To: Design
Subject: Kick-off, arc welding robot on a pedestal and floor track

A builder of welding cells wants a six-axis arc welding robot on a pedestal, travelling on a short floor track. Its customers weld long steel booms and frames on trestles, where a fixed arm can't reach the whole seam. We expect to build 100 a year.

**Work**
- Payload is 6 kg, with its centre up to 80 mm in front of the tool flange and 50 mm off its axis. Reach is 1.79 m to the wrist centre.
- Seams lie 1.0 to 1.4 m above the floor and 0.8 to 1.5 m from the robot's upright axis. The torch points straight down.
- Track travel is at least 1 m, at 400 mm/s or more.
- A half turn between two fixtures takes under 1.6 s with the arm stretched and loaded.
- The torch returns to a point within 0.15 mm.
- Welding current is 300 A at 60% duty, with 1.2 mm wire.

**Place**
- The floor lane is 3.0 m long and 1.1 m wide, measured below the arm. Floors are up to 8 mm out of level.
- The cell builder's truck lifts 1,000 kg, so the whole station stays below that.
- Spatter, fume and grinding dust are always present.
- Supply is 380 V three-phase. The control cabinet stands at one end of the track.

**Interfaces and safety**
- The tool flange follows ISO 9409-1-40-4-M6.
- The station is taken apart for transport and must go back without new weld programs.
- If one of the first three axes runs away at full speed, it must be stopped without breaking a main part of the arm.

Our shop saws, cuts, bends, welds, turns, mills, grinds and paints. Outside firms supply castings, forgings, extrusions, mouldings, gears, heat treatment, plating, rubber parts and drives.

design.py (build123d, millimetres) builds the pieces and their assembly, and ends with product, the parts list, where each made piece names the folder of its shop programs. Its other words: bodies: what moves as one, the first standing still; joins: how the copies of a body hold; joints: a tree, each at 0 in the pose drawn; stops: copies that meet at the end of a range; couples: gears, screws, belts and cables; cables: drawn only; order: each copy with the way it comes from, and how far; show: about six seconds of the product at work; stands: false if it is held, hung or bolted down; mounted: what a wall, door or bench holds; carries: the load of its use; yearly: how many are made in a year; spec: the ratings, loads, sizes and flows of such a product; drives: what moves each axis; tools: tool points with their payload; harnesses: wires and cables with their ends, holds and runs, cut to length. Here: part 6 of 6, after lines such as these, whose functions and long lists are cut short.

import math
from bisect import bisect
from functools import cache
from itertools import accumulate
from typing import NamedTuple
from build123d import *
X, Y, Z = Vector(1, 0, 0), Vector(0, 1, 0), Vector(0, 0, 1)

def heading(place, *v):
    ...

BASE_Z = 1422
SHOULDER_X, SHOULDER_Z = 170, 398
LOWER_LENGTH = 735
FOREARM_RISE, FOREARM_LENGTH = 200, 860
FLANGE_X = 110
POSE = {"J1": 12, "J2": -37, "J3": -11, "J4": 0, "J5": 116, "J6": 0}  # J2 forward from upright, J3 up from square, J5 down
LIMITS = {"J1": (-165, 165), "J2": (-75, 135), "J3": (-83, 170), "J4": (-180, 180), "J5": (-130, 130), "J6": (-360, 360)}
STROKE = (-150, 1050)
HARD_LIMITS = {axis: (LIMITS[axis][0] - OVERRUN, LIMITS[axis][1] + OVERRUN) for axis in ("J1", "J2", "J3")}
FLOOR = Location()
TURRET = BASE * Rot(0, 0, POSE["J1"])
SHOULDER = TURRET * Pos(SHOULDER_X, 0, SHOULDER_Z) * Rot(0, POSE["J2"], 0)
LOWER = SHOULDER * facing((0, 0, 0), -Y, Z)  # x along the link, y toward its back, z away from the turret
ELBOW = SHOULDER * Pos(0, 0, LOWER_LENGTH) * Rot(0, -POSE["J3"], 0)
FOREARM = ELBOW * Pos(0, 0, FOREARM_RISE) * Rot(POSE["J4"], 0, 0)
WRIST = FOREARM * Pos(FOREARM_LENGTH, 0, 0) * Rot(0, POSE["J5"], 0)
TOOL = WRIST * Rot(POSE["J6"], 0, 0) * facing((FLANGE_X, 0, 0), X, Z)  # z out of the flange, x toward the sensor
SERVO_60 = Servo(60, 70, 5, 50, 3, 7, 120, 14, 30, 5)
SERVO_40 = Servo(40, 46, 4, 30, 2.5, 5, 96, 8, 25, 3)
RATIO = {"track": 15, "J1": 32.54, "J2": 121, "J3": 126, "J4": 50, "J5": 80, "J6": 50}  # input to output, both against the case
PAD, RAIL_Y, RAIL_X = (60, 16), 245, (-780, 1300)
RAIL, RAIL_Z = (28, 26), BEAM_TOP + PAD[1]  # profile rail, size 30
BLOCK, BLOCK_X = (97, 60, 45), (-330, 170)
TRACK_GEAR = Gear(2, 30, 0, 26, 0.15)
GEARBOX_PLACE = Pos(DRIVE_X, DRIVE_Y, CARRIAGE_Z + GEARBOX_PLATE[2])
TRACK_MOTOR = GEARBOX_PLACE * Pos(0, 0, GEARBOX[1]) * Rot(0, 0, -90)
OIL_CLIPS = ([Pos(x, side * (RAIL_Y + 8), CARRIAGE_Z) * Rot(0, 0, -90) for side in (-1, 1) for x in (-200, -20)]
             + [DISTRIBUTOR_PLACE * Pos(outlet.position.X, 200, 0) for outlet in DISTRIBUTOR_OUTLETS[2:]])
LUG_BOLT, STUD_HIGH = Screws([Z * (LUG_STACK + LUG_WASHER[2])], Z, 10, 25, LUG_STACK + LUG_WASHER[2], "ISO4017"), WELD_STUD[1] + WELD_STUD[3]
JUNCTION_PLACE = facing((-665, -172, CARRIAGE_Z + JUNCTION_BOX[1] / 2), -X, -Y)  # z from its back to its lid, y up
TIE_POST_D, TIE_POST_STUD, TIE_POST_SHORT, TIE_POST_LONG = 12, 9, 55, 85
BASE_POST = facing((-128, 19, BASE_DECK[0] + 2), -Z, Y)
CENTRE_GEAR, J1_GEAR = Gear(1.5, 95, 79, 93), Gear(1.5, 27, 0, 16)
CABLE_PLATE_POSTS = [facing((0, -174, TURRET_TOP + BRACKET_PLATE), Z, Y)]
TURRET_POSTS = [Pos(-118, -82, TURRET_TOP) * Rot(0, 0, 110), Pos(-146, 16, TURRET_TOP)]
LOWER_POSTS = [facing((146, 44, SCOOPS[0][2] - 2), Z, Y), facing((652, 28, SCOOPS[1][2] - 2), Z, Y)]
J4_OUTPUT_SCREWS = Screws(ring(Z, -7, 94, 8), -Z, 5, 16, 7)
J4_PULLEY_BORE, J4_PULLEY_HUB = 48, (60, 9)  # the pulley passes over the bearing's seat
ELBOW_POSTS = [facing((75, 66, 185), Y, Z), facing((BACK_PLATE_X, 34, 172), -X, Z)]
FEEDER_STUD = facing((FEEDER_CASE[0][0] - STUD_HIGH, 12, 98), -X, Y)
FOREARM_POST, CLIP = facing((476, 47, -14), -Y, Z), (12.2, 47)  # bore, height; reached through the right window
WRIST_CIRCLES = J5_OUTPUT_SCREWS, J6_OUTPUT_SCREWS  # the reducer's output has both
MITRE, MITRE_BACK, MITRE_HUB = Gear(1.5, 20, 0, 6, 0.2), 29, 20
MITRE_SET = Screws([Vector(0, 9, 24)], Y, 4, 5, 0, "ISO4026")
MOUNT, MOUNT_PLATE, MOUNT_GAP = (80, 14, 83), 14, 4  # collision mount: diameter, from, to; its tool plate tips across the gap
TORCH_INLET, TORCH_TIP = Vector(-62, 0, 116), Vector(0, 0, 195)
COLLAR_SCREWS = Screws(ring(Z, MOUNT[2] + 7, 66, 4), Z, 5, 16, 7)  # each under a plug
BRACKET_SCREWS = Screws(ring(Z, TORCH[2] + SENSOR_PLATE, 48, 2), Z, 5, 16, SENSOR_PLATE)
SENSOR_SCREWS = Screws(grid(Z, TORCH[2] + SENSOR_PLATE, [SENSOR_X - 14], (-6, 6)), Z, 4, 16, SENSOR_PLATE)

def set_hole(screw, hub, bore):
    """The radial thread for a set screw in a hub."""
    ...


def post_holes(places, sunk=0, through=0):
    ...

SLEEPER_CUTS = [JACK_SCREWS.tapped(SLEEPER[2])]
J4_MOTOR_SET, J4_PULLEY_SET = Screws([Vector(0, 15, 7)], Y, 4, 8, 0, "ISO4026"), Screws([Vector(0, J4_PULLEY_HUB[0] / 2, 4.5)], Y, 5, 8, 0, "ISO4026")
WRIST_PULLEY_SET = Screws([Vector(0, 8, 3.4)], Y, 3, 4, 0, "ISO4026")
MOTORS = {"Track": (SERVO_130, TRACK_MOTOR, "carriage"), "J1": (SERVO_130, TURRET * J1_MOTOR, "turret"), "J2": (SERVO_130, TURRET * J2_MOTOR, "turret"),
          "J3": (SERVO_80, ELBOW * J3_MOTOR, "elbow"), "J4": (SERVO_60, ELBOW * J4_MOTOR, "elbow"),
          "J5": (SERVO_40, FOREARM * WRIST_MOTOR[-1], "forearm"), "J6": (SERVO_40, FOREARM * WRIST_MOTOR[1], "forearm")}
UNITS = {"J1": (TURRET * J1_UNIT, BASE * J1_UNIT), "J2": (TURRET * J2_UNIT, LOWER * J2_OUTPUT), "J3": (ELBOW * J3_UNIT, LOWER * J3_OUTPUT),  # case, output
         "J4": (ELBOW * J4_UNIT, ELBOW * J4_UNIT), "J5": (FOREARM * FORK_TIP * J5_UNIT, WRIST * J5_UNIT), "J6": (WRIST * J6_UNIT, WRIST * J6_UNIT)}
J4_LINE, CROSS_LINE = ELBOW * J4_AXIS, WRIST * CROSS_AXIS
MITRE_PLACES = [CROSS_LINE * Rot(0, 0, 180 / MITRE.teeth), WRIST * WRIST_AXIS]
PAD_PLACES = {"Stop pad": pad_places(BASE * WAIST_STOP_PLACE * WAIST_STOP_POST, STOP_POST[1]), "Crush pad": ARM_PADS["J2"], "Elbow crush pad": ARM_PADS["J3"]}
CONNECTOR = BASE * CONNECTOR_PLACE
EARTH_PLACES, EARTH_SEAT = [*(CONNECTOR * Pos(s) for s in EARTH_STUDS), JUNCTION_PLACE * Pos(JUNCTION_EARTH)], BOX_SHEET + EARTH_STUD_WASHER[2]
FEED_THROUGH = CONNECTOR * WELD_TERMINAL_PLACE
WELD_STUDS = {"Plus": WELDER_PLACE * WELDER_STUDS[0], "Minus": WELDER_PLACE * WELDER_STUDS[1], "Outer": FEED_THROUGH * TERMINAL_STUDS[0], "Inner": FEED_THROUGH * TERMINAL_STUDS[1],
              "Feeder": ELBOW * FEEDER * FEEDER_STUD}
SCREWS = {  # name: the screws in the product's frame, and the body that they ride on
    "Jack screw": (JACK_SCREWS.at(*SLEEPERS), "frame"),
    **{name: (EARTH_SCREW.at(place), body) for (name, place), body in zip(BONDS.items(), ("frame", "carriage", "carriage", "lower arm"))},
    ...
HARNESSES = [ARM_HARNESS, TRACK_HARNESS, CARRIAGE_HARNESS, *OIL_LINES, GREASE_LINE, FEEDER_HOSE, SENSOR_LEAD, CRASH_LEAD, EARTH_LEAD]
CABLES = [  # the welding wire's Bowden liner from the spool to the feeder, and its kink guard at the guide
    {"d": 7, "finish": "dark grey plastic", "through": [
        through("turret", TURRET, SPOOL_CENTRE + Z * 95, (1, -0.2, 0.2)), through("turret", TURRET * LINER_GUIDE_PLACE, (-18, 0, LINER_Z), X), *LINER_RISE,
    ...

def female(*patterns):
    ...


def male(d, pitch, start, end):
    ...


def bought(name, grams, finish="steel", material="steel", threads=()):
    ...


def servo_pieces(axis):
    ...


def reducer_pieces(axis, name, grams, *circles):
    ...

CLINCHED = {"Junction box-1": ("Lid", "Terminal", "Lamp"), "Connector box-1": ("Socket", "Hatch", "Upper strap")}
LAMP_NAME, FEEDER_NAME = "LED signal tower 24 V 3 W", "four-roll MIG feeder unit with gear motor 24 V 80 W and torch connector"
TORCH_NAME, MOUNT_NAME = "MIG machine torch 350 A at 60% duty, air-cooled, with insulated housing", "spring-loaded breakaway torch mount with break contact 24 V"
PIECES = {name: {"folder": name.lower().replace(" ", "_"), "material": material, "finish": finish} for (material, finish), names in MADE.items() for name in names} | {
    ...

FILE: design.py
    **reducer_pieces("J4", "hollow strain wave reducer size 32, 50:1, with crossed roller bearing", (2300, 1400, 700), J4_OUTPUT_SCREWS),
    **reducer_pieces("J5", "strain wave reducer size 17, 80:1, with crossed roller bearing", (370, 220, 60), *WRIST_CIRCLES),
    **reducer_pieces("J6", "strain wave reducer size 17, 50:1, with crossed roller bearing", (370, 220, 60), *WRIST_CIRCLES),
    "J4 motor pulley": bought("timing pulley 48-3M-15", 80, "aluminium", "aluminium", female(set_hole(J4_MOTOR_SET, 30, SERVO_60.shaft))),
    "J4 tube pulley": bought("timing pulley 72-3M-15", 125, "aluminium", "aluminium", female(set_hole(J4_PULLEY_SET, J4_PULLEY_HUB[0], J4_PULLEY_BORE))),
    "Wrist pulley": bought("timing pulley 24-3M-9, with keyway", 13, "aluminium", "aluminium", female(set_hole(WRIST_PULLEY_SET, 15, SERVO_40.shaft))),
    **{f"{axis} belt": bought(f"timing belt HTD {size}", 18, "black rubber", "rubber CR") for axis, size in (("J4", "330-3M-15"), ("J5", "789-3M-9"), ("J6", "690-3M-9"))},
    "Mitre gear": bought("mitre bevel gear module 1.5, 20 teeth, hardened, with keyway", 45, threads=female(set_hole(MITRE_SET, MITRE_HUB, 8))),
    "Feeder motor": bought(FEEDER_NAME, 2400, "black paint"), "Feeder case": bought(FEEDER_NAME, 1400, "#565a56 plastic", "PA6", female(LUG_BOLT.at(FEEDER_STUD).tapped())),
    "Feeder head": bought(FEEDER_NAME, 700, "aluminium", "aluminium"), "Torch plug": bought(FEEDER_NAME, 160, "dark grey plastic", "PA6"),
    "Collision mount": bought(MOUNT_NAME, 530, "aluminium", "aluminium"),
    "Collision plate": bought(MOUNT_NAME, 220, "aluminium", "aluminium", female(COLLAR_SCREWS.tapped(MOUNT_PLATE))),
    "Torch body": bought(TORCH_NAME, 560, "aluminium", "aluminium", female(BRACKET_SCREWS.tapped())), "Torch nozzle": bought(TORCH_NAME, 45, "nickel", "copper"),
    "Seam sensor": bought("laser seam sensor 5 V 0.75 W, RS-485", 420, "#6c6e72 paint", "aluminium", female(SENSOR_SCREWS.tapped())),
    **{piece: entry for axis in MOTORS for piece, entry in servo_pieces(axis).items()},
    **{name: {"bought": f"{s.standard} M{s.size}x{s.length}"} for name, (s, _) in SCREWS.items()},
}
for name in ("Tie post", "Long tie post"):
    PIECES[name]["threads"] = male(6, 1, -2, -TIE_POST_STUD)
for name, places in (("Base", [BASE_POST]), ("Turret", TURRET_POSTS), ("Cable plate", CABLE_PLATE_POSTS), ("Lower arm", LOWER_POSTS), ("Elbow housing", ELBOW_POSTS[:1]),
                     ("Back plate", ELBOW_POSTS[1:]), ("Forearm", [FOREARM_POST]), ("Carriage plate", OIL_CLIPS)):
    PIECES[name]["threads"] = female(post_holes(places))
PIECES["Sleeper"]["threads"] = female(*SLEEPER_CUTS)


def each(piece, count=0):
    return [f"{piece}-{k + 1}" for k in range(count or len(SCREWS[piece][0].spots))]


def nuts(*names):
    return [copy for name in names for copy in each(f"{name} nut", len(each(f"{name} screw")))]


def one(*pieces):
    return [f"{piece}-1" for piece in pieces]


BODIES = {
    "frame": [],
    "carriage": one("Carriage plate", "Tow bracket", "Stand deck", "Welding source", "Gearbox case", "Junction box", "Junction lid", "Terminal strip", "Lamp foot", "Green lamp",
                    "Amber lamp", "Red lamp", "Oil pump", "Rack oiler", "Chain upper run", "Foot plate", "Column", "Top plate", "Base", "Waist tube", "Waist stop", "Connector box",
                    "Gas union", "Weld terminal", "Battery board", "Tie post", "J1 reducer output", "J1 output O-ring", "Waist O-ring", "Battery hatch", "Gearbox plate",
                    "Mesh block", "Lid gasket", "Base gasket", "Hatch gasket", "Grease inlet", "Grease fitting", "Power socket", "Power plug", "Socket",
                    "Foot chock", "Column head", "Top chock", "Harness hanger", "Oil distributor", "Pump grommet", "Bulkhead nut", "Weld terminal nut")
    + each("Junction box sealant", 4) + each("Connector box sealant", 4) + each("Frame dowel", 4) + each("Deck plug", 4) + each("Stop pad", 2) + each("Earth lock washer", 3)[1:]
    + each("Earth stud", 4) + each("Earth stud washer", 4) + each("Earth stud nut", 4) + each("Lug washer", 4) + each("Terminal boot", 4) + each("Riser strap", 2)
    + each("Block O-ring", 4) + each("Oil elbow", 4) + each("Oil line clip", len(OIL_CLIPS))
    + each("Guide block", 4) + each("Striker", 4) + each("Stand leg", 2) + each("Grommet", 2) + each("Proximity switch", 3) + each("Gusset", 8)
    + each("Standoff", 4) + [nut for names in CLINCHED.values() for nut in nuts(*names)],
    "turret": one("Turret", "J1 reducer case", "J1 O-ring", "J1 bearing outer", "J1 seal", "Cable plate", "Spool bracket", "Spool hub", "Wire spool", "Spool nut", "Liner guide",
                  "J2 reducer case", "J2 O-ring", "J1 motor O-ring", "J2 motor O-ring", "Spool hub nut", "Edge bush") + each("Vent plug", 2) + ["Tie post-2", "Tie post-3", "Tie post-6"],
    "lower arm": one("Lower arm", "J2 reducer output", "J3 reducer output", "Shoulder cap", "Elbow cap", "Long tie post", "J2 output O-ring", "J3 output O-ring")
    + each("Grease nipple", 2) + each("Elbow crush pad", 2) + each("Crush pad", 2) + ["Tie post-4", "Earth lock washer-4"],
    "elbow": one("Elbow housing", "J3 reducer case", "J3 O-ring", "Conduit gland", "Back plate", "J4 reducer case", "J4 bearing outer", "J4 seal", "J4 belt", "Feeder plate",
                 "Feeder motor", "Feeder case", "Feeder head", "J3 motor O-ring", "J4 motor plate", "Belt plug", "Feeder insulator", "Torch plug")
    + each("Feeder bush", 4) + ["Tie post-5", "Long tie post-2", "Vent plug-3", "Lug washer-5", "Terminal boot-5"],
    "forearm": one("Forearm", "J4 reducer output", "J4 flange", "J4 cable tube", "Right cover", "Left cover", "J5 belt", "J6 belt", "J5 reducer case", "J5 bearing outer")
    + each("Motor plate", 2) + each("Cheek plug", 2) + ["Cable clip-1", "Dowel-2"],
    "wrist": one("Wrist body", "J5 reducer output", "Trunnion", "J5 bearing inner", "J6 reducer case", "J6 seal") + each("Cross bearing outer", 2),
    "tool": one("Tool flange", "J6 reducer output", "Dowel", "Tool adapter", "Collision mount", "Collision plate", "Insulating collar", "Torch body", "Torch nozzle",
                "Sensor bracket", "Seam sensor") + each("Collar plug", 4) + each("Collar insert", 4) + each("Tool pin", 6),
    "track pinion": one("Gearbox output", "Track pinion", "Pinion washer"),
    "track rotor": one("Track rotor", "Gearbox input"),
    "J1 input": one("J1 reducer input", "J1 bearing inner"),
    "J1 rotor": one("J1 rotor", "J1 pinion"),
    "J2 rotor": one("J2 rotor", "J2 reducer input"),
    "J3 rotor": one("J3 rotor", "J3 reducer input"),
    "J4 input": one("J4 reducer input", "Drive tube", "J4 bearing inner", "J4 tube pulley"),
    "J4 rotor": one("J4 rotor", "J4 motor pulley"),
    "J5 input": ["J5 reducer input-1", "Wrist pulley-2", "Key-3"],
    "J5 rotor": ["J5 rotor-1", "Wrist pulley-1"],
    "J6 input": ["J6 reducer input-1", "Mitre gear-2", "Spacer-3", "Key-4"],
    "cross shaft": ["Cross shaft-1", "Mitre gear-1", "Wrist pulley-4"] + each("Key", 2) + each("Spacer", 2) + each("Cross bearing inner", 2),
    "J6 rotor": ["J6 rotor-1", "Wrist pulley-3"],
}
for axis, (_, _, body) in MOTORS.items():
    BODIES[body] += one(f"{axis} stator", f"{axis} brake", f"{axis} encoder")
for name, (_, body) in SCREWS.items():
    BODIES[body] += each(name)


def joined(kind, these, those):
    return [[a, b, kind] for a in these for b in those]


JOINS = [  # all welds are MAG fillets; bearings are pressed on by their inner rings, and slide into their housings
    *joined("weld", each("Beam", 2), each("Sleeper", 3) + each("Cross member", 5) + each("End plate", 2)),
    *[[f"Beam-{k}", f"Rail pad-{3 - k}", "weld"] for k in (1, 2)],
    *joined("weld", ["Chain tray-1"], each("Cross member", 5)), ["Rack ledge-1", "Beam-1", "weld"], *joined("weld", each("Switch dog", 2), ["Beam-2"]),
    *joined("weld", ["Carriage plate-1"], each("Striker", 4) + each("Stand leg", 2) + one("Mesh block")), *joined("weld", ["Stand deck-1"], each("Stand leg", 2)),
    *joined("weld", one("Column", "Foot plate"), each("Gusset", 8)), *joined("weld", ["Column-1"], one("Foot plate", "Column head")),
    *[[rib, other, "weld"] for k, rib in enumerate(each("Foot rib", 6)) for other in (f"Beam-{k // 3 + 1}", f"Sleeper-{min(k + 1, 6 - k)}")],
    ["Foot chock-1", "Foot plate-1", "glue"], ["Top chock-1", "Column head-1", "glue"], ["Track pinion-1", "Gearbox output-1", "press"],
    *[[pin, seat, "press"] for pin, seat in zip(each("Tool pin", 6), one("Collision plate", *["Torch body"] * 3, *["Seam sensor"] * 2))],
    *[[boot, stud, "press"] for boot, stud in zip(each("Terminal boot", 5), one(*["Welding source"] * 2, "Weld terminal", "Weld terminal nut", "Feeder case"))],
    *joined("press", each("Standoff", 4), ["Battery hatch-1"]), *joined("press", each("Earth stud", 3), ["Connector box-1"]), ["Earth stud-4", "Junction box-1", "press"],
    *[[nut, box, "press"] for box, names in CLINCHED.items() for nut in nuts(*names)],
    ["Edge bush-1", "Turret-1", "press"], *joined("press", each("Cheek plug", 2), ["Forearm-1"]),
    ["J1 seal-1", "Turret-1", "press"], ["J4 seal-1", "Back plate-1", "press"], ["J4 bearing inner-1", "Drive tube-1", "press"],
    *joined("press", each("Cross bearing inner", 2), ["Cross shaft-1"]),
    ["J1 bearing inner-1", "J1 reducer input-1", "press"], ["J5 bearing inner-1", "Trunnion-1", "press"],
    ["J6 seal-1", "Wrist body-1", "press"], ["Dowel-1", "Tool flange-1", "press"], ["Dowel-2", "J4 flange-1", "press"],
    *joined("press", each("Frame dowel", 2), ["Carriage plate-1"]), *joined("press", each("Frame dowel", 4)[2:], ["Top plate-1"]),
    *joined("press", each("Deck plug", 4), ["Base-1"]), *joined("press", each("Collar plug", 4), ["Insulating collar-1"]),
    *[[bead, f"{box}-1", "glue"] for box in ("Junction box", "Connector box") for bead in each(f"{box} sealant", 4)],
    ["J4 cable tube-1", "J4 flange-1", "glue"],  # retaining compound
]


# The track and J1 to J3 run from stop to stop, just past the controller's limits; the wrist's ranges are the controller's, each for that axis alone.
# The controller narrows them where the tool would meet the arm or the column, or the torch lead would wrap round the wrist
def arm_axis(name, on, moves, place, axis):
    return {"name": name, "type": "hinge", "on": on, "moves": moves, "at": list(place.position), "axis": list(heading(place, axis)),
            "range": [a - POSE[name] for a in (LIMITS | HARD_LIMITS)[name]]}


def spindle(body, on, place, axis=Z):
    return {"name": body, "type": "hinge", "on": on, "moves": body, "at": list(place.position), "axis": list(heading(place, axis))}


JOINTS = [
    {"name": "track", "type": "slide", "on": "frame", "moves": "carriage", "at": [0, RAIL_Y, RAIL_Z + RAIL[1] / 2], "axis": [1, 0, 0], "range": [STROKE[0] - 10, STROKE[1] + 10]},
    arm_axis("J1", "carriage", "turret", UNITS["J1"][0], Z), arm_axis("J2", "turret", "lower arm", SHOULDER, Y), arm_axis("J3", "lower arm", "elbow", ELBOW, -Y),
    arm_axis("J4", "elbow", "forearm", UNITS["J4"][0], -Z), arm_axis("J5", "forearm", "wrist", WRIST, Y), arm_axis("J6", "wrist", "tool", UNITS["J6"][0], -Z),
    spindle("track pinion", "carriage", GEARBOX_PLACE), spindle("track rotor", "carriage", TRACK_MOTOR),
    spindle("J1 input", "turret", UNITS["J1"][0]), spindle("J1 rotor", "turret", MOTORS["J1"][1]), spindle("J2 rotor", "turret", MOTORS["J2"][1]),
    spindle("J3 rotor", "elbow", MOTORS["J3"][1]), spindle("J4 input", "elbow", UNITS["J4"][0], -Z), spindle("J4 rotor", "elbow", MOTORS["J4"][1], -Z),
    spindle("J5 input", "forearm", UNITS["J5"][0], -Z), spindle("J5 rotor", "forearm", MOTORS["J5"][1]),
    spindle("J6 input", "wrist", UNITS["J6"][0], -Z), spindle("cross shaft", "wrist", CROSS_LINE), spindle("J6 rotor", "forearm", MOTORS["J6"][1], -Z),
]
STOPS = [{"joint": "track", "at": STROKE[0] - 10, "between": one("Striker", "Buffer")}, {"joint": "track", "at": STROKE[1] + 10, "between": ["Striker-3", "Buffer-3"]}]
STOPS += [{"joint": axis, "at": limit - POSE[axis], "between": [link, f"{pad}-{k}"]}
          for axis, link, pad, numbers in (("J1", "Turret-1", "Stop pad", (1, 2)), ("J2", "Turret-1", "Crush pad", (2, 1)), ("J3", "Elbow housing-1", "Elbow crush pad", (2, 1)))
          for limit, k in zip(HARD_LIMITS[axis], numbers)]


def geared(follows, drive, ratio, *between, **words):
    return {"follows": follows, "drive": drive, "ratio": ratio, "between": one(*between), **words}


def reduced(follows, axis, sign):
    return geared(follows, axis, sign * RATIO[axis], f"{axis} reducer input", f"{axis} reducer output", unit=True)


COUPLES = [
    geared("track pinion", "track", math.degrees(2 / TRACK_GEAR.pitch_d), "Track pinion", "Rack"),
    geared("track rotor", "track pinion", RATIO["track"], "Gearbox input", "Gearbox output", unit=True),
    reduced("J1 input", "J1", -1), geared("J1 rotor", "J1 input", -CENTRE_GEAR.teeth / J1_GEAR.teeth, "J1 pinion", "J1 reducer input"),
    reduced("J2 rotor", "J2", 1), reduced("J3 rotor", "J3", 1),
    reduced("J4 input", "J4", -1), {"follows": "J4 rotor", "drive": "J4 input", "between": one("J4 motor pulley", "J4 tube pulley"), "belt": "J4 belt-1"},
    reduced("J5 input", "J5", -1), {"follows": "J5 rotor", "drive": "J5 input", "between": ["Wrist pulley-1", "Wrist pulley-2"], "belt": "J5 belt-1"},
    reduced("J6 input", "J6", -1), {"follows": "cross shaft", "drive": "J6 input", "ratio": -1, "between": each("Mitre gear", 2)},
    {"follows": "J6 rotor", "drive": "cross shaft", "between": ["Wrist pulley-3", "Wrist pulley-4"], "belt": "J6 belt-1"},  # it also turns with J5, one to one
]

# Rated values are the motor's torque x ratio x efficiency (0.9 planetary, 0.8 cycloidal, 0.7 strain wave), or the rating of the reducer
# or rack where that is less. What the peaks leave over weight and payload brings the stretched arm to full speed in 0.4 s.
DRIVES = [{"joint": joint, "by": one(f"{joint.capitalize()} stator", f"{joint.capitalize()} rotor"), "rated": rated, "peak": peak, "speed": speed, "brake": True}
          for joint, rated, peak, speed in (("track", 2800, 7000, 500), ("J1", 490, 1225, 175), ("J2", 745, 1960, 175), ("J3", 240, 700, 185),
                                            ("J4", 65, 190, 330), ("J5", 17.5, 43, 360), ("J6", 11, 33, 600))]
DRIVES[-1]["with"] = "J5"


def put(names, place=FLOOR, way=Z, travel=150, **words):
    return {"put": [names] if isinstance(names, str) else names, "from": list(heading(place, way)), "travel": travel, **words}


def into_box(names, box, way, travel=5):
    """In by a box's open side, then against a wall."""
    return {"put": names, "path": [list(heading(box, way) * travel), list(heading(box, Z) * 130)]}


def fit(*names, sunk=0, singly=False):
    return [put(some, way=SCREWS[name][0].out, travel=SCREWS[name][0].length + sunk + 3) for name in names for some in (each(name) if singly else [each(name)])]


def unit(name, first, steps, place=FLOOR, way=Z, travel=150):
    """Built on the bench, then fitted as one."""
    return [{"group": name, "steps": [{"put": first}, *steps]}, put(f"@{name}", place, way, travel)]


def earth_stud(k):
    place = EARTH_PLACES[k - 1]
    return [put(f"Earth stud-{k}", place, -Z), put(f"Earth stud washer-{k}", place), put(f"Earth stud nut-{k}", place)]


def poured(names):
    return {"put": names, "in_place": "poured"}


def sealed(box):
    return poured(each(f"{box} sealant", 4))


def pads(name, *numbers):
    return [put(f"{name}-{k}", PAD_PLACES[name][k - 1], travel=18) for k in numbers]


def lug_bolt(name):
    stud, k = WELD_STUDS[name], list(WELD_STUDS).index(name) + 1
    return [put(f"Lug washer-{k}", stud, travel=10), *fit(f"{name} lug bolt"), put(f"Terminal boot-{k}", stud, travel=35)]


def looped(belt):
    return {"put": one(belt), "in_place": "wound"}  # endless, and looped on while its motor is slack


def servo(axis):
    return one(f"{axis} stator", f"{axis} rotor", f"{axis} brake", f"{axis} encoder")


def bearing(name, k=1):
    return [f"{name} inner-{k}", f"{name} outer-{k}"]


def reducer(axis, with_input=True):
    return one(f"{axis} reducer case", f"{axis} reducer output") + one(f"{axis} reducer input") * with_input


def cycloidal_joint(axis):
    case, motor = UNITS[axis][0], MOTORS[axis][1]
    return [*unit(f"{axis} reducer", reducer(axis, False), [put(f"{axis} O-ring-1", case, travel=40)], case, -Z), *fit(f"{axis} case screw"), put(f"{axis} motor O-ring-1", motor),
            *unit(f"{axis} motor", servo(axis), [put(f"{axis} reducer input-1", motor, -Z), *fit(f"{axis} gear screw")], motor), *fit(f"{axis} motor screw")]


def wrist_motor(axis, k):
    motor = MOTORS[axis][1]
    steps = [put(f"Motor plate-{k}", motor, -Z, 40), *fit(f"{axis} motor screw"), put(f"Wrist pulley-{2 * k - 1}", motor, -Z, 40), *fit(f"{axis} motor pulley screw")]
    return [*unit(f"{axis} motor", servo(axis), steps, motor, -Z), looped(f"{axis} belt"), *fit(f"{axis} plate screw")]


TRACK_STEPS = [
    {"put": each("Sleeper", 3)}, put(each("Beam", 2)), put(each("Foot rib", 6)), put(each("Cross member", 5)), put(each("Rail pad", 2)), put("Rack ledge-1"), put(each("Switch dog", 2)),
    put("End plate-1", way=-X), put("End plate-2", way=X), put("Chain tray-1"), put("Earth lock washer-1", way=X, travel=20), *fit("Earth screw"),
    put(each("Rail", 2)), *fit("Rail screw"), put("Rack-1"), *fit("Rack screw"),
    put(["Buffer-1", "Buffer-2"], way=X, travel=20), put(["Buffer-3", "Buffer-4"], way=-X, travel=20),
    *[{"put": [f"Guide block-{k + 1}", f"Guide block-{k + 3}"], "path": [[RAIL_X[0] - BLOCK[0] / 2 - 3 - BLOCK_X[k], 0, 0], [0, 0, 100]]} for k in (1, 0)], put(each("Block O-ring", 4)),
    *unit("carriage", one("Carriage plate"), [
        put(each("Striker", 4), way=-Z), put(each("Stand leg", 2) + one("Mesh block")), put("Stand deck-1"), put(each("Frame dowel", 2)),
        *unit("junction box", one("Junction box"), [put(nuts("Lid", "Terminal"), JUNCTION_PLACE, -Z), into_box(nuts("Lamp"), JUNCTION_PLACE, -Y), sealed("Junction box"), *earth_stud(4),
                                                    put("Terminal strip-1", JUNCTION_PLACE), *fit("Terminal screw"), put(each("Grommet", 2), JUNCTION_PLACE, -X, 20), put("Pump grommet-1", travel=20),
                                                    put(one("Lamp foot", "Green lamp", "Amber lamp", "Red lamp")), *fit("Lamp screw")]),
        into_box(each("Junction box screw"), JUNCTION_PLACE, Y, 15)]),
    *fit("Block screw"), put("Earth lock washer-2"), *fit("Carriage earth screw"),
    *unit("track drive", one("Gearbox case", "Gearbox output", "Gearbox input"), [
        put("Gearbox plate-1", way=-Z), *fit("Gearbox screw"), put("Track pinion-1", way=-Z), put("Pinion washer-1", way=-Z), *fit("Track pinion screw"),
        put(servo("Track")), *fit("Track motor screw")]),
    *fit("Mesh screw", "Gearbox plate screw"), put(each("Proximity switch", 3) + one("Rack oiler")), put("Tow bracket-1"), *fit("Tow bracket screw"), put("Oil pump-1"), *fit("Pump screw"),
    put(each("Oil elbow", 4) + each("Oil line clip", len(OIL_CLIPS))), put("Oil distributor-1"), *fit("Distributor screw"), put("Riser strap-1"), *fit("Lower strap screw"),
    put("Chain lower run-1", way=-X, travel=2500), put("Chain upper run-1"), *fit("Chain anchor screw", "Chain tow screw"),
    put("Guard-1", way=Y), put("Guard-2", way=-Y), *fit("Guard screw left", "Guard screw right"),
    put(each("Anchor", 6)), put(each("Jack nut", 6)), *fit("Jack screw", singly=True), put(each("Anchor washer", 6)), put(each("Anchor nut", 6)),
    *unit("pedestal", one("Foot plate"), [put("Column-1"), put(each("Gusset", 8)), put("Column head-1"), *fit("Foot levelling screw")]), poured(one("Foot chock")), *fit("Pedestal bolt"),
    *unit("top plate", one("Top plate"), fit("Top levelling screw")), poured(one("Top chock")), *fit("Top plate screw"), put(each("Frame dowel", 4)[2:]),
    put("Welding source-1"), *fit("Source screw"), *lug_bolt("Plus"), *lug_bolt("Minus"),
]
WAIST_STEPS = [
    *unit("waist", one("Turret"), [
        put("J1 seal-1", way=-Z),
        *unit("J1 reducer", reducer("J1", False), [put("J1 O-ring-1", travel=60), *unit("centre gear", one("J1 reducer input"), [put(bearing("J1 bearing"))])], way=-Z),
        *fit("J1 case screw"),
        put("J1 output O-ring-1", way=-Z), *unit("base", one("Base"), [put(each("Deck plug", 4)), put("Grease fitting-1", way=-Z), put("Grease inlet-1", way=Y)], way=-Z),
        *fit("J1 output screw"), put("Waist O-ring-1", way=-Z), put("Waist tube-1", way=-Z, travel=250), *fit("Waist tube screw"),
        put("Tie post-1", way=-Z), put("Harness hanger-1", way=-Z), *fit("Hanger screw"), put(["Edge bush-1", "J1 motor O-ring-1", *each("Vent plug", 2)], travel=40)], travel=400),
    *fit("Base screw"), put("Waist stop-1"), *fit("Stop screw"), *pads("Stop pad", 1, 2), put("Earth lock washer-3"), *fit("Base earth screw"),
    put("Cable plate-1"), *fit("Cable plate screw"), put(["Tie post-2", "Tie post-3", "Tie post-6"]), put("Spool bracket-1"), *fit("Spool bracket screw"), put("Liner guide-1"), *fit("Liner guide screw", "Liner clamp screw"),
    *unit("J1 motor", servo("J1"), [put("J1 pinion-1", way=-Z), *fit("J1 pinion screw")]), *fit("J1 motor screw"),
    *cycloidal_joint("J2"), put("J2 output O-ring-1", LOWER),
    *unit("lower arm", one("Lower arm"), [*pads("Crush pad", 1, 2), *pads("Elbow crush pad", 1, 2), put("Earth lock washer-4", LOWER), *fit("Arm earth screw")], LOWER), *fit("J2 output screw"),
]
ELBOW_STEPS = [
    put("J3 output O-ring-1", ELBOW, Y),
    *unit("elbow", one("Elbow housing"), [
        *cycloidal_joint("J3"), put("Vent plug-3", ELBOW, -X), put("Conduit gland-1", ELBOW, -Y), put("Tie post-5", ELBOW, Y),
        *unit("J4 reducer", reducer("J4"), [
            *unit("drive tube", one("Drive tube"), [put("J4 tube pulley-1", ELBOW, -X), *fit("J4 tube pulley screw"), put(bearing("J4 bearing"), ELBOW, -X)], ELBOW, -X),
            *fit("Drive tube screw")], ELBOW, X, 220),
        *fit("J4 case screw"), looped("J4 belt"),
        *unit("back plate", one("Back plate"), [put("J4 seal-1", ELBOW, -X)], ELBOW, -X), *fit("Back plate screw"),
        *unit("J4 motor", servo("J4"), [put("J4 motor plate-1", ELBOW, X), *fit("J4 motor screw"), put("J4 motor pulley-1", ELBOW, X), *fit("J4 motor pulley screw")], ELBOW, -X),
        *fit("J4 plate screw"), put("Belt plug-1", ELBOW, Y), put("Long tie post-2", ELBOW, -X),
        *unit("J4 flange", one("J4 flange"), [put("J4 cable tube-1", ELBOW, -X), put("Dowel-2", ELBOW, X)], ELBOW, X, 240), *fit("J4 output screw")], ELBOW, Y),
    *fit("J3 output screw"), put(one("Shoulder cap", "Elbow cap") + each("Grease nipple", 2) + ["Long tie post-1", "Tie post-4"], LOWER), *fit("Cap screw", "Blanking screw"),
]
FOREARM_STEPS = [
    *unit("forearm", one("Forearm"), [
        put("Cable clip-1", FOREARM * FOREARM_POST), put("Wrist body-1", FOREARM, X),
        *unit("J5 reducer", reducer("J5"), [put("Key-3", UNITS["J5"][0], X, 10), put("Wrist pulley-2", FOREARM, -Y), *fit("J5 input pulley screw")], FOREARM, -Y),
        *fit("J5 case screw"), put(each("J5 output screw"), FOREARM, Y),
        *unit("J6 reducer", reducer("J6"), [put("Spacer-3", WRIST, -X), put("Key-4", UNITS["J6"][0], X, 10), put("Mitre gear-2", WRIST, -X), *fit("J6 gear screw")], WRIST, X), *fit("J6 case screw"),
        put("J6 seal-1", WRIST, X), *unit("tool flange", one("Tool flange"), [put("Dowel-1", TOOL)], TOOL), *fit("J6 output screw"),
        *unit("trunnion", one("Trunnion"), [put(bearing("J5 bearing"), CROSS_LINE, -Z),
                                            *unit("cross shaft", one("Cross shaft"), [put(bearing("Cross bearing"), CROSS_LINE, -Z)], CROSS_LINE, -Z), put(bearing("Cross bearing", 2), CROSS_LINE),
                                            put("Spacer-1", CROSS_LINE, -Z), put("Spacer-2", CROSS_LINE), put(each("Key", 2), MITRE_PLACES[0], X, 50),
                                            put("Mitre gear-1", CROSS_LINE, -Z), put("Wrist pulley-4", CROSS_LINE),
                                            *fit("Cross gear screw", "Cross pulley screw")], CROSS_LINE), *fit("Trunnion screw")], FOREARM, X),
    *fit("Forearm screw", singly=True),
]
FINAL_STEPS = [
    put("Feeder plate-1", ELBOW), *fit("Feeder plate screw"), put("Feeder insulator-1", ELBOW), put(one("Feeder motor", "Feeder case", "Feeder head", "Torch plug"), ELBOW),
    *[put(bush, ELBOW, travel=12) for bush in each("Feeder bush", 4)], *fit("Feeder screw", singly=True), *lug_bolt("Feeder"),
    *wrist_motor("J5", 1), *wrist_motor("J6", 2),
    *unit("connector box", one("Connector box"), [
        put(nuts("Socket"), CONNECTOR), into_box(nuts("Hatch"), CONNECTOR, -X), into_box(nuts("Upper strap"), CONNECTOR, Y), sealed("Connector box"),
        *earth_stud(1), *earth_stud(2), *earth_stud(3), put(one("Power socket", "Socket", "Gas union"), CONNECTOR, -Z), *fit("Socket screw"), put("Bulkhead nut-1", CONNECTOR),
        put("Weld terminal-1", FEED_THROUGH), into_box(one("Weld terminal nut"), CONNECTOR, Y, 20), *lug_bolt("Inner"), *lug_bolt("Outer"),
        put("Riser strap-2", way=-Z), *fit("Upper strap screw"), put("Base gasket-1", CONNECTOR)], CONNECTOR, -Z),
    *fit("Connector box screw"), put("Power plug-1", CONNECTOR, -Z, 30),
    *unit("battery hatch", one("Battery hatch"), [put(each("Standoff", 4), CONNECTOR, X, 20), put("Hatch gasket-1", CONNECTOR, -X, 30),
                                                  put("Battery board-1", CONNECTOR, -X, 30), *fit("Board screw", sunk=20)], CONNECTOR, X, 45),
    *fit("Hatch screw"), put("Cheek plug-1", FOREARM, -Y), put("Cheek plug-2", FOREARM, Y),
    put("Right cover-1", FOREARM, -Y), put("Left cover-1", FOREARM, Y), *fit("Right cover screw", "Left cover screw"),
    put("Tool adapter-1", TOOL), *fit("Adapter screw", sunk=7), put(one("Collision mount", "Collision plate"), TOOL), *fit("Mount screw", sunk=60), put("Tool pin-1", TOOL),
    *unit("collar", one("Insulating collar"), [put(each("Collar insert", 4), TOOL)], TOOL), *fit("Collar screw", sunk=13), put(each("Collar plug", 4), TOOL),
    *unit("torch", one("Torch body", "Torch nozzle"), [put("Tool pin-2", TOOL, -Z), put(each("Tool pin", 4)[2:], TOOL)], TOOL), *fit("Torch screw", sunk=10),
    *unit("sensor", one("Seam sensor"), [put(each("Tool pin", 6)[4:], TOOL), put("Sensor bracket-1", TOOL), *fit("Sensor screw")], TOOL), *fit("Bracket screw"),
    put("Spool hub-1", TURRET, Y), put("Spool hub nut-1", TURRET, -Y, 20), put("Wire spool-1", TURRET, Y), put("Spool nut-1", TURRET, Y),
    put("Lid gasket-1", JUNCTION_PLACE, travel=40), put("Junction lid-1", JUNCTION_PLACE, travel=40), *fit("Lid screw"),
]


def reach(waist, radius, height):
    """Joint values that hold the torch upright with its tip at this radius from the column and height above the floor."""
    dx, dz = radius - SHOULDER_X, height + FLANGE_X + TORCH_TIP.Z - BASE_Z - SHOULDER_Z
    span, upper = math.hypot(dx, dz), math.hypot(FOREARM_LENGTH, FOREARM_RISE)
    lean = math.atan2(dx, dz) - math.acos((LOWER_LENGTH ** 2 + span ** 2 - upper ** 2) / (2 * LOWER_LENGTH * span))
    tilt = math.atan2(dz - LOWER_LENGTH * math.cos(lean), dx - LOWER_LENGTH * math.sin(lean)) - math.atan2(FOREARM_RISE, FOREARM_LENGTH)
    values = {"J1": waist, "J2": math.degrees(lean), "J3": math.degrees(lean + tilt), "J4": 0, "J5": 90 + math.degrees(tilt), "J6": waist}
    return {name: round(value - POSE[name], 1) for name, value in values.items()}


SHOW = [
    {"move": reach(90, 1150, 1450) | {"J4": 35}, "seconds": 1.4},
    {"move": reach(90, 1200, 1150), "seconds": 0.6},
    {"move": {"track": 900}, "seconds": 2, "steady": True},
    {"move": {"J6": 180}, "seconds": 0.4},
    {"move": reach(90, 850, 1150) | {"J6": 180}, "seconds": 0.9, "steady": True},
    {"move": reach(30, 1000, 1900) | {"J4": -60}, "seconds": 0.8},
    {"move": dict.fromkeys(["track", *POSE], 0), "seconds": 1.9},
]

product = {
    "name": "Arc welding robot on pedestal and floor track",
    "yearly": 100,
    "pieces": PIECES,
    "bodies": BODIES,
    "joins": JOINS,
    "joints": JOINTS,
    "stops": STOPS,
    "couples": COUPLES,
    "drives": DRIVES,
    "tools": [{"on": "Tool flange-1", "at": list(TOOL.position), "payload_kg": 6}],
    "harnesses": HARNESSES,
    "cables": CABLES,
    "order": TRACK_STEPS + WAIST_STEPS + ELBOW_STEPS + FOREARM_STEPS + FINAL_STEPS,
    "show": SHOW,
    "stands": False,
    "mounted": each("Anchor", 6) + each("Sleeper", 3),
    "carries": [{"on": one("Tool flange"), "newtons": 60}],
    "spec": {"volts": 380, "mates": [["Tool flange-1", "PCD 40"]],
             "grams": 820000},  # estimate: arm 155 kg, feeder, spool and tool 15, pedestal 160, track with carriage 460, welding source 30
}
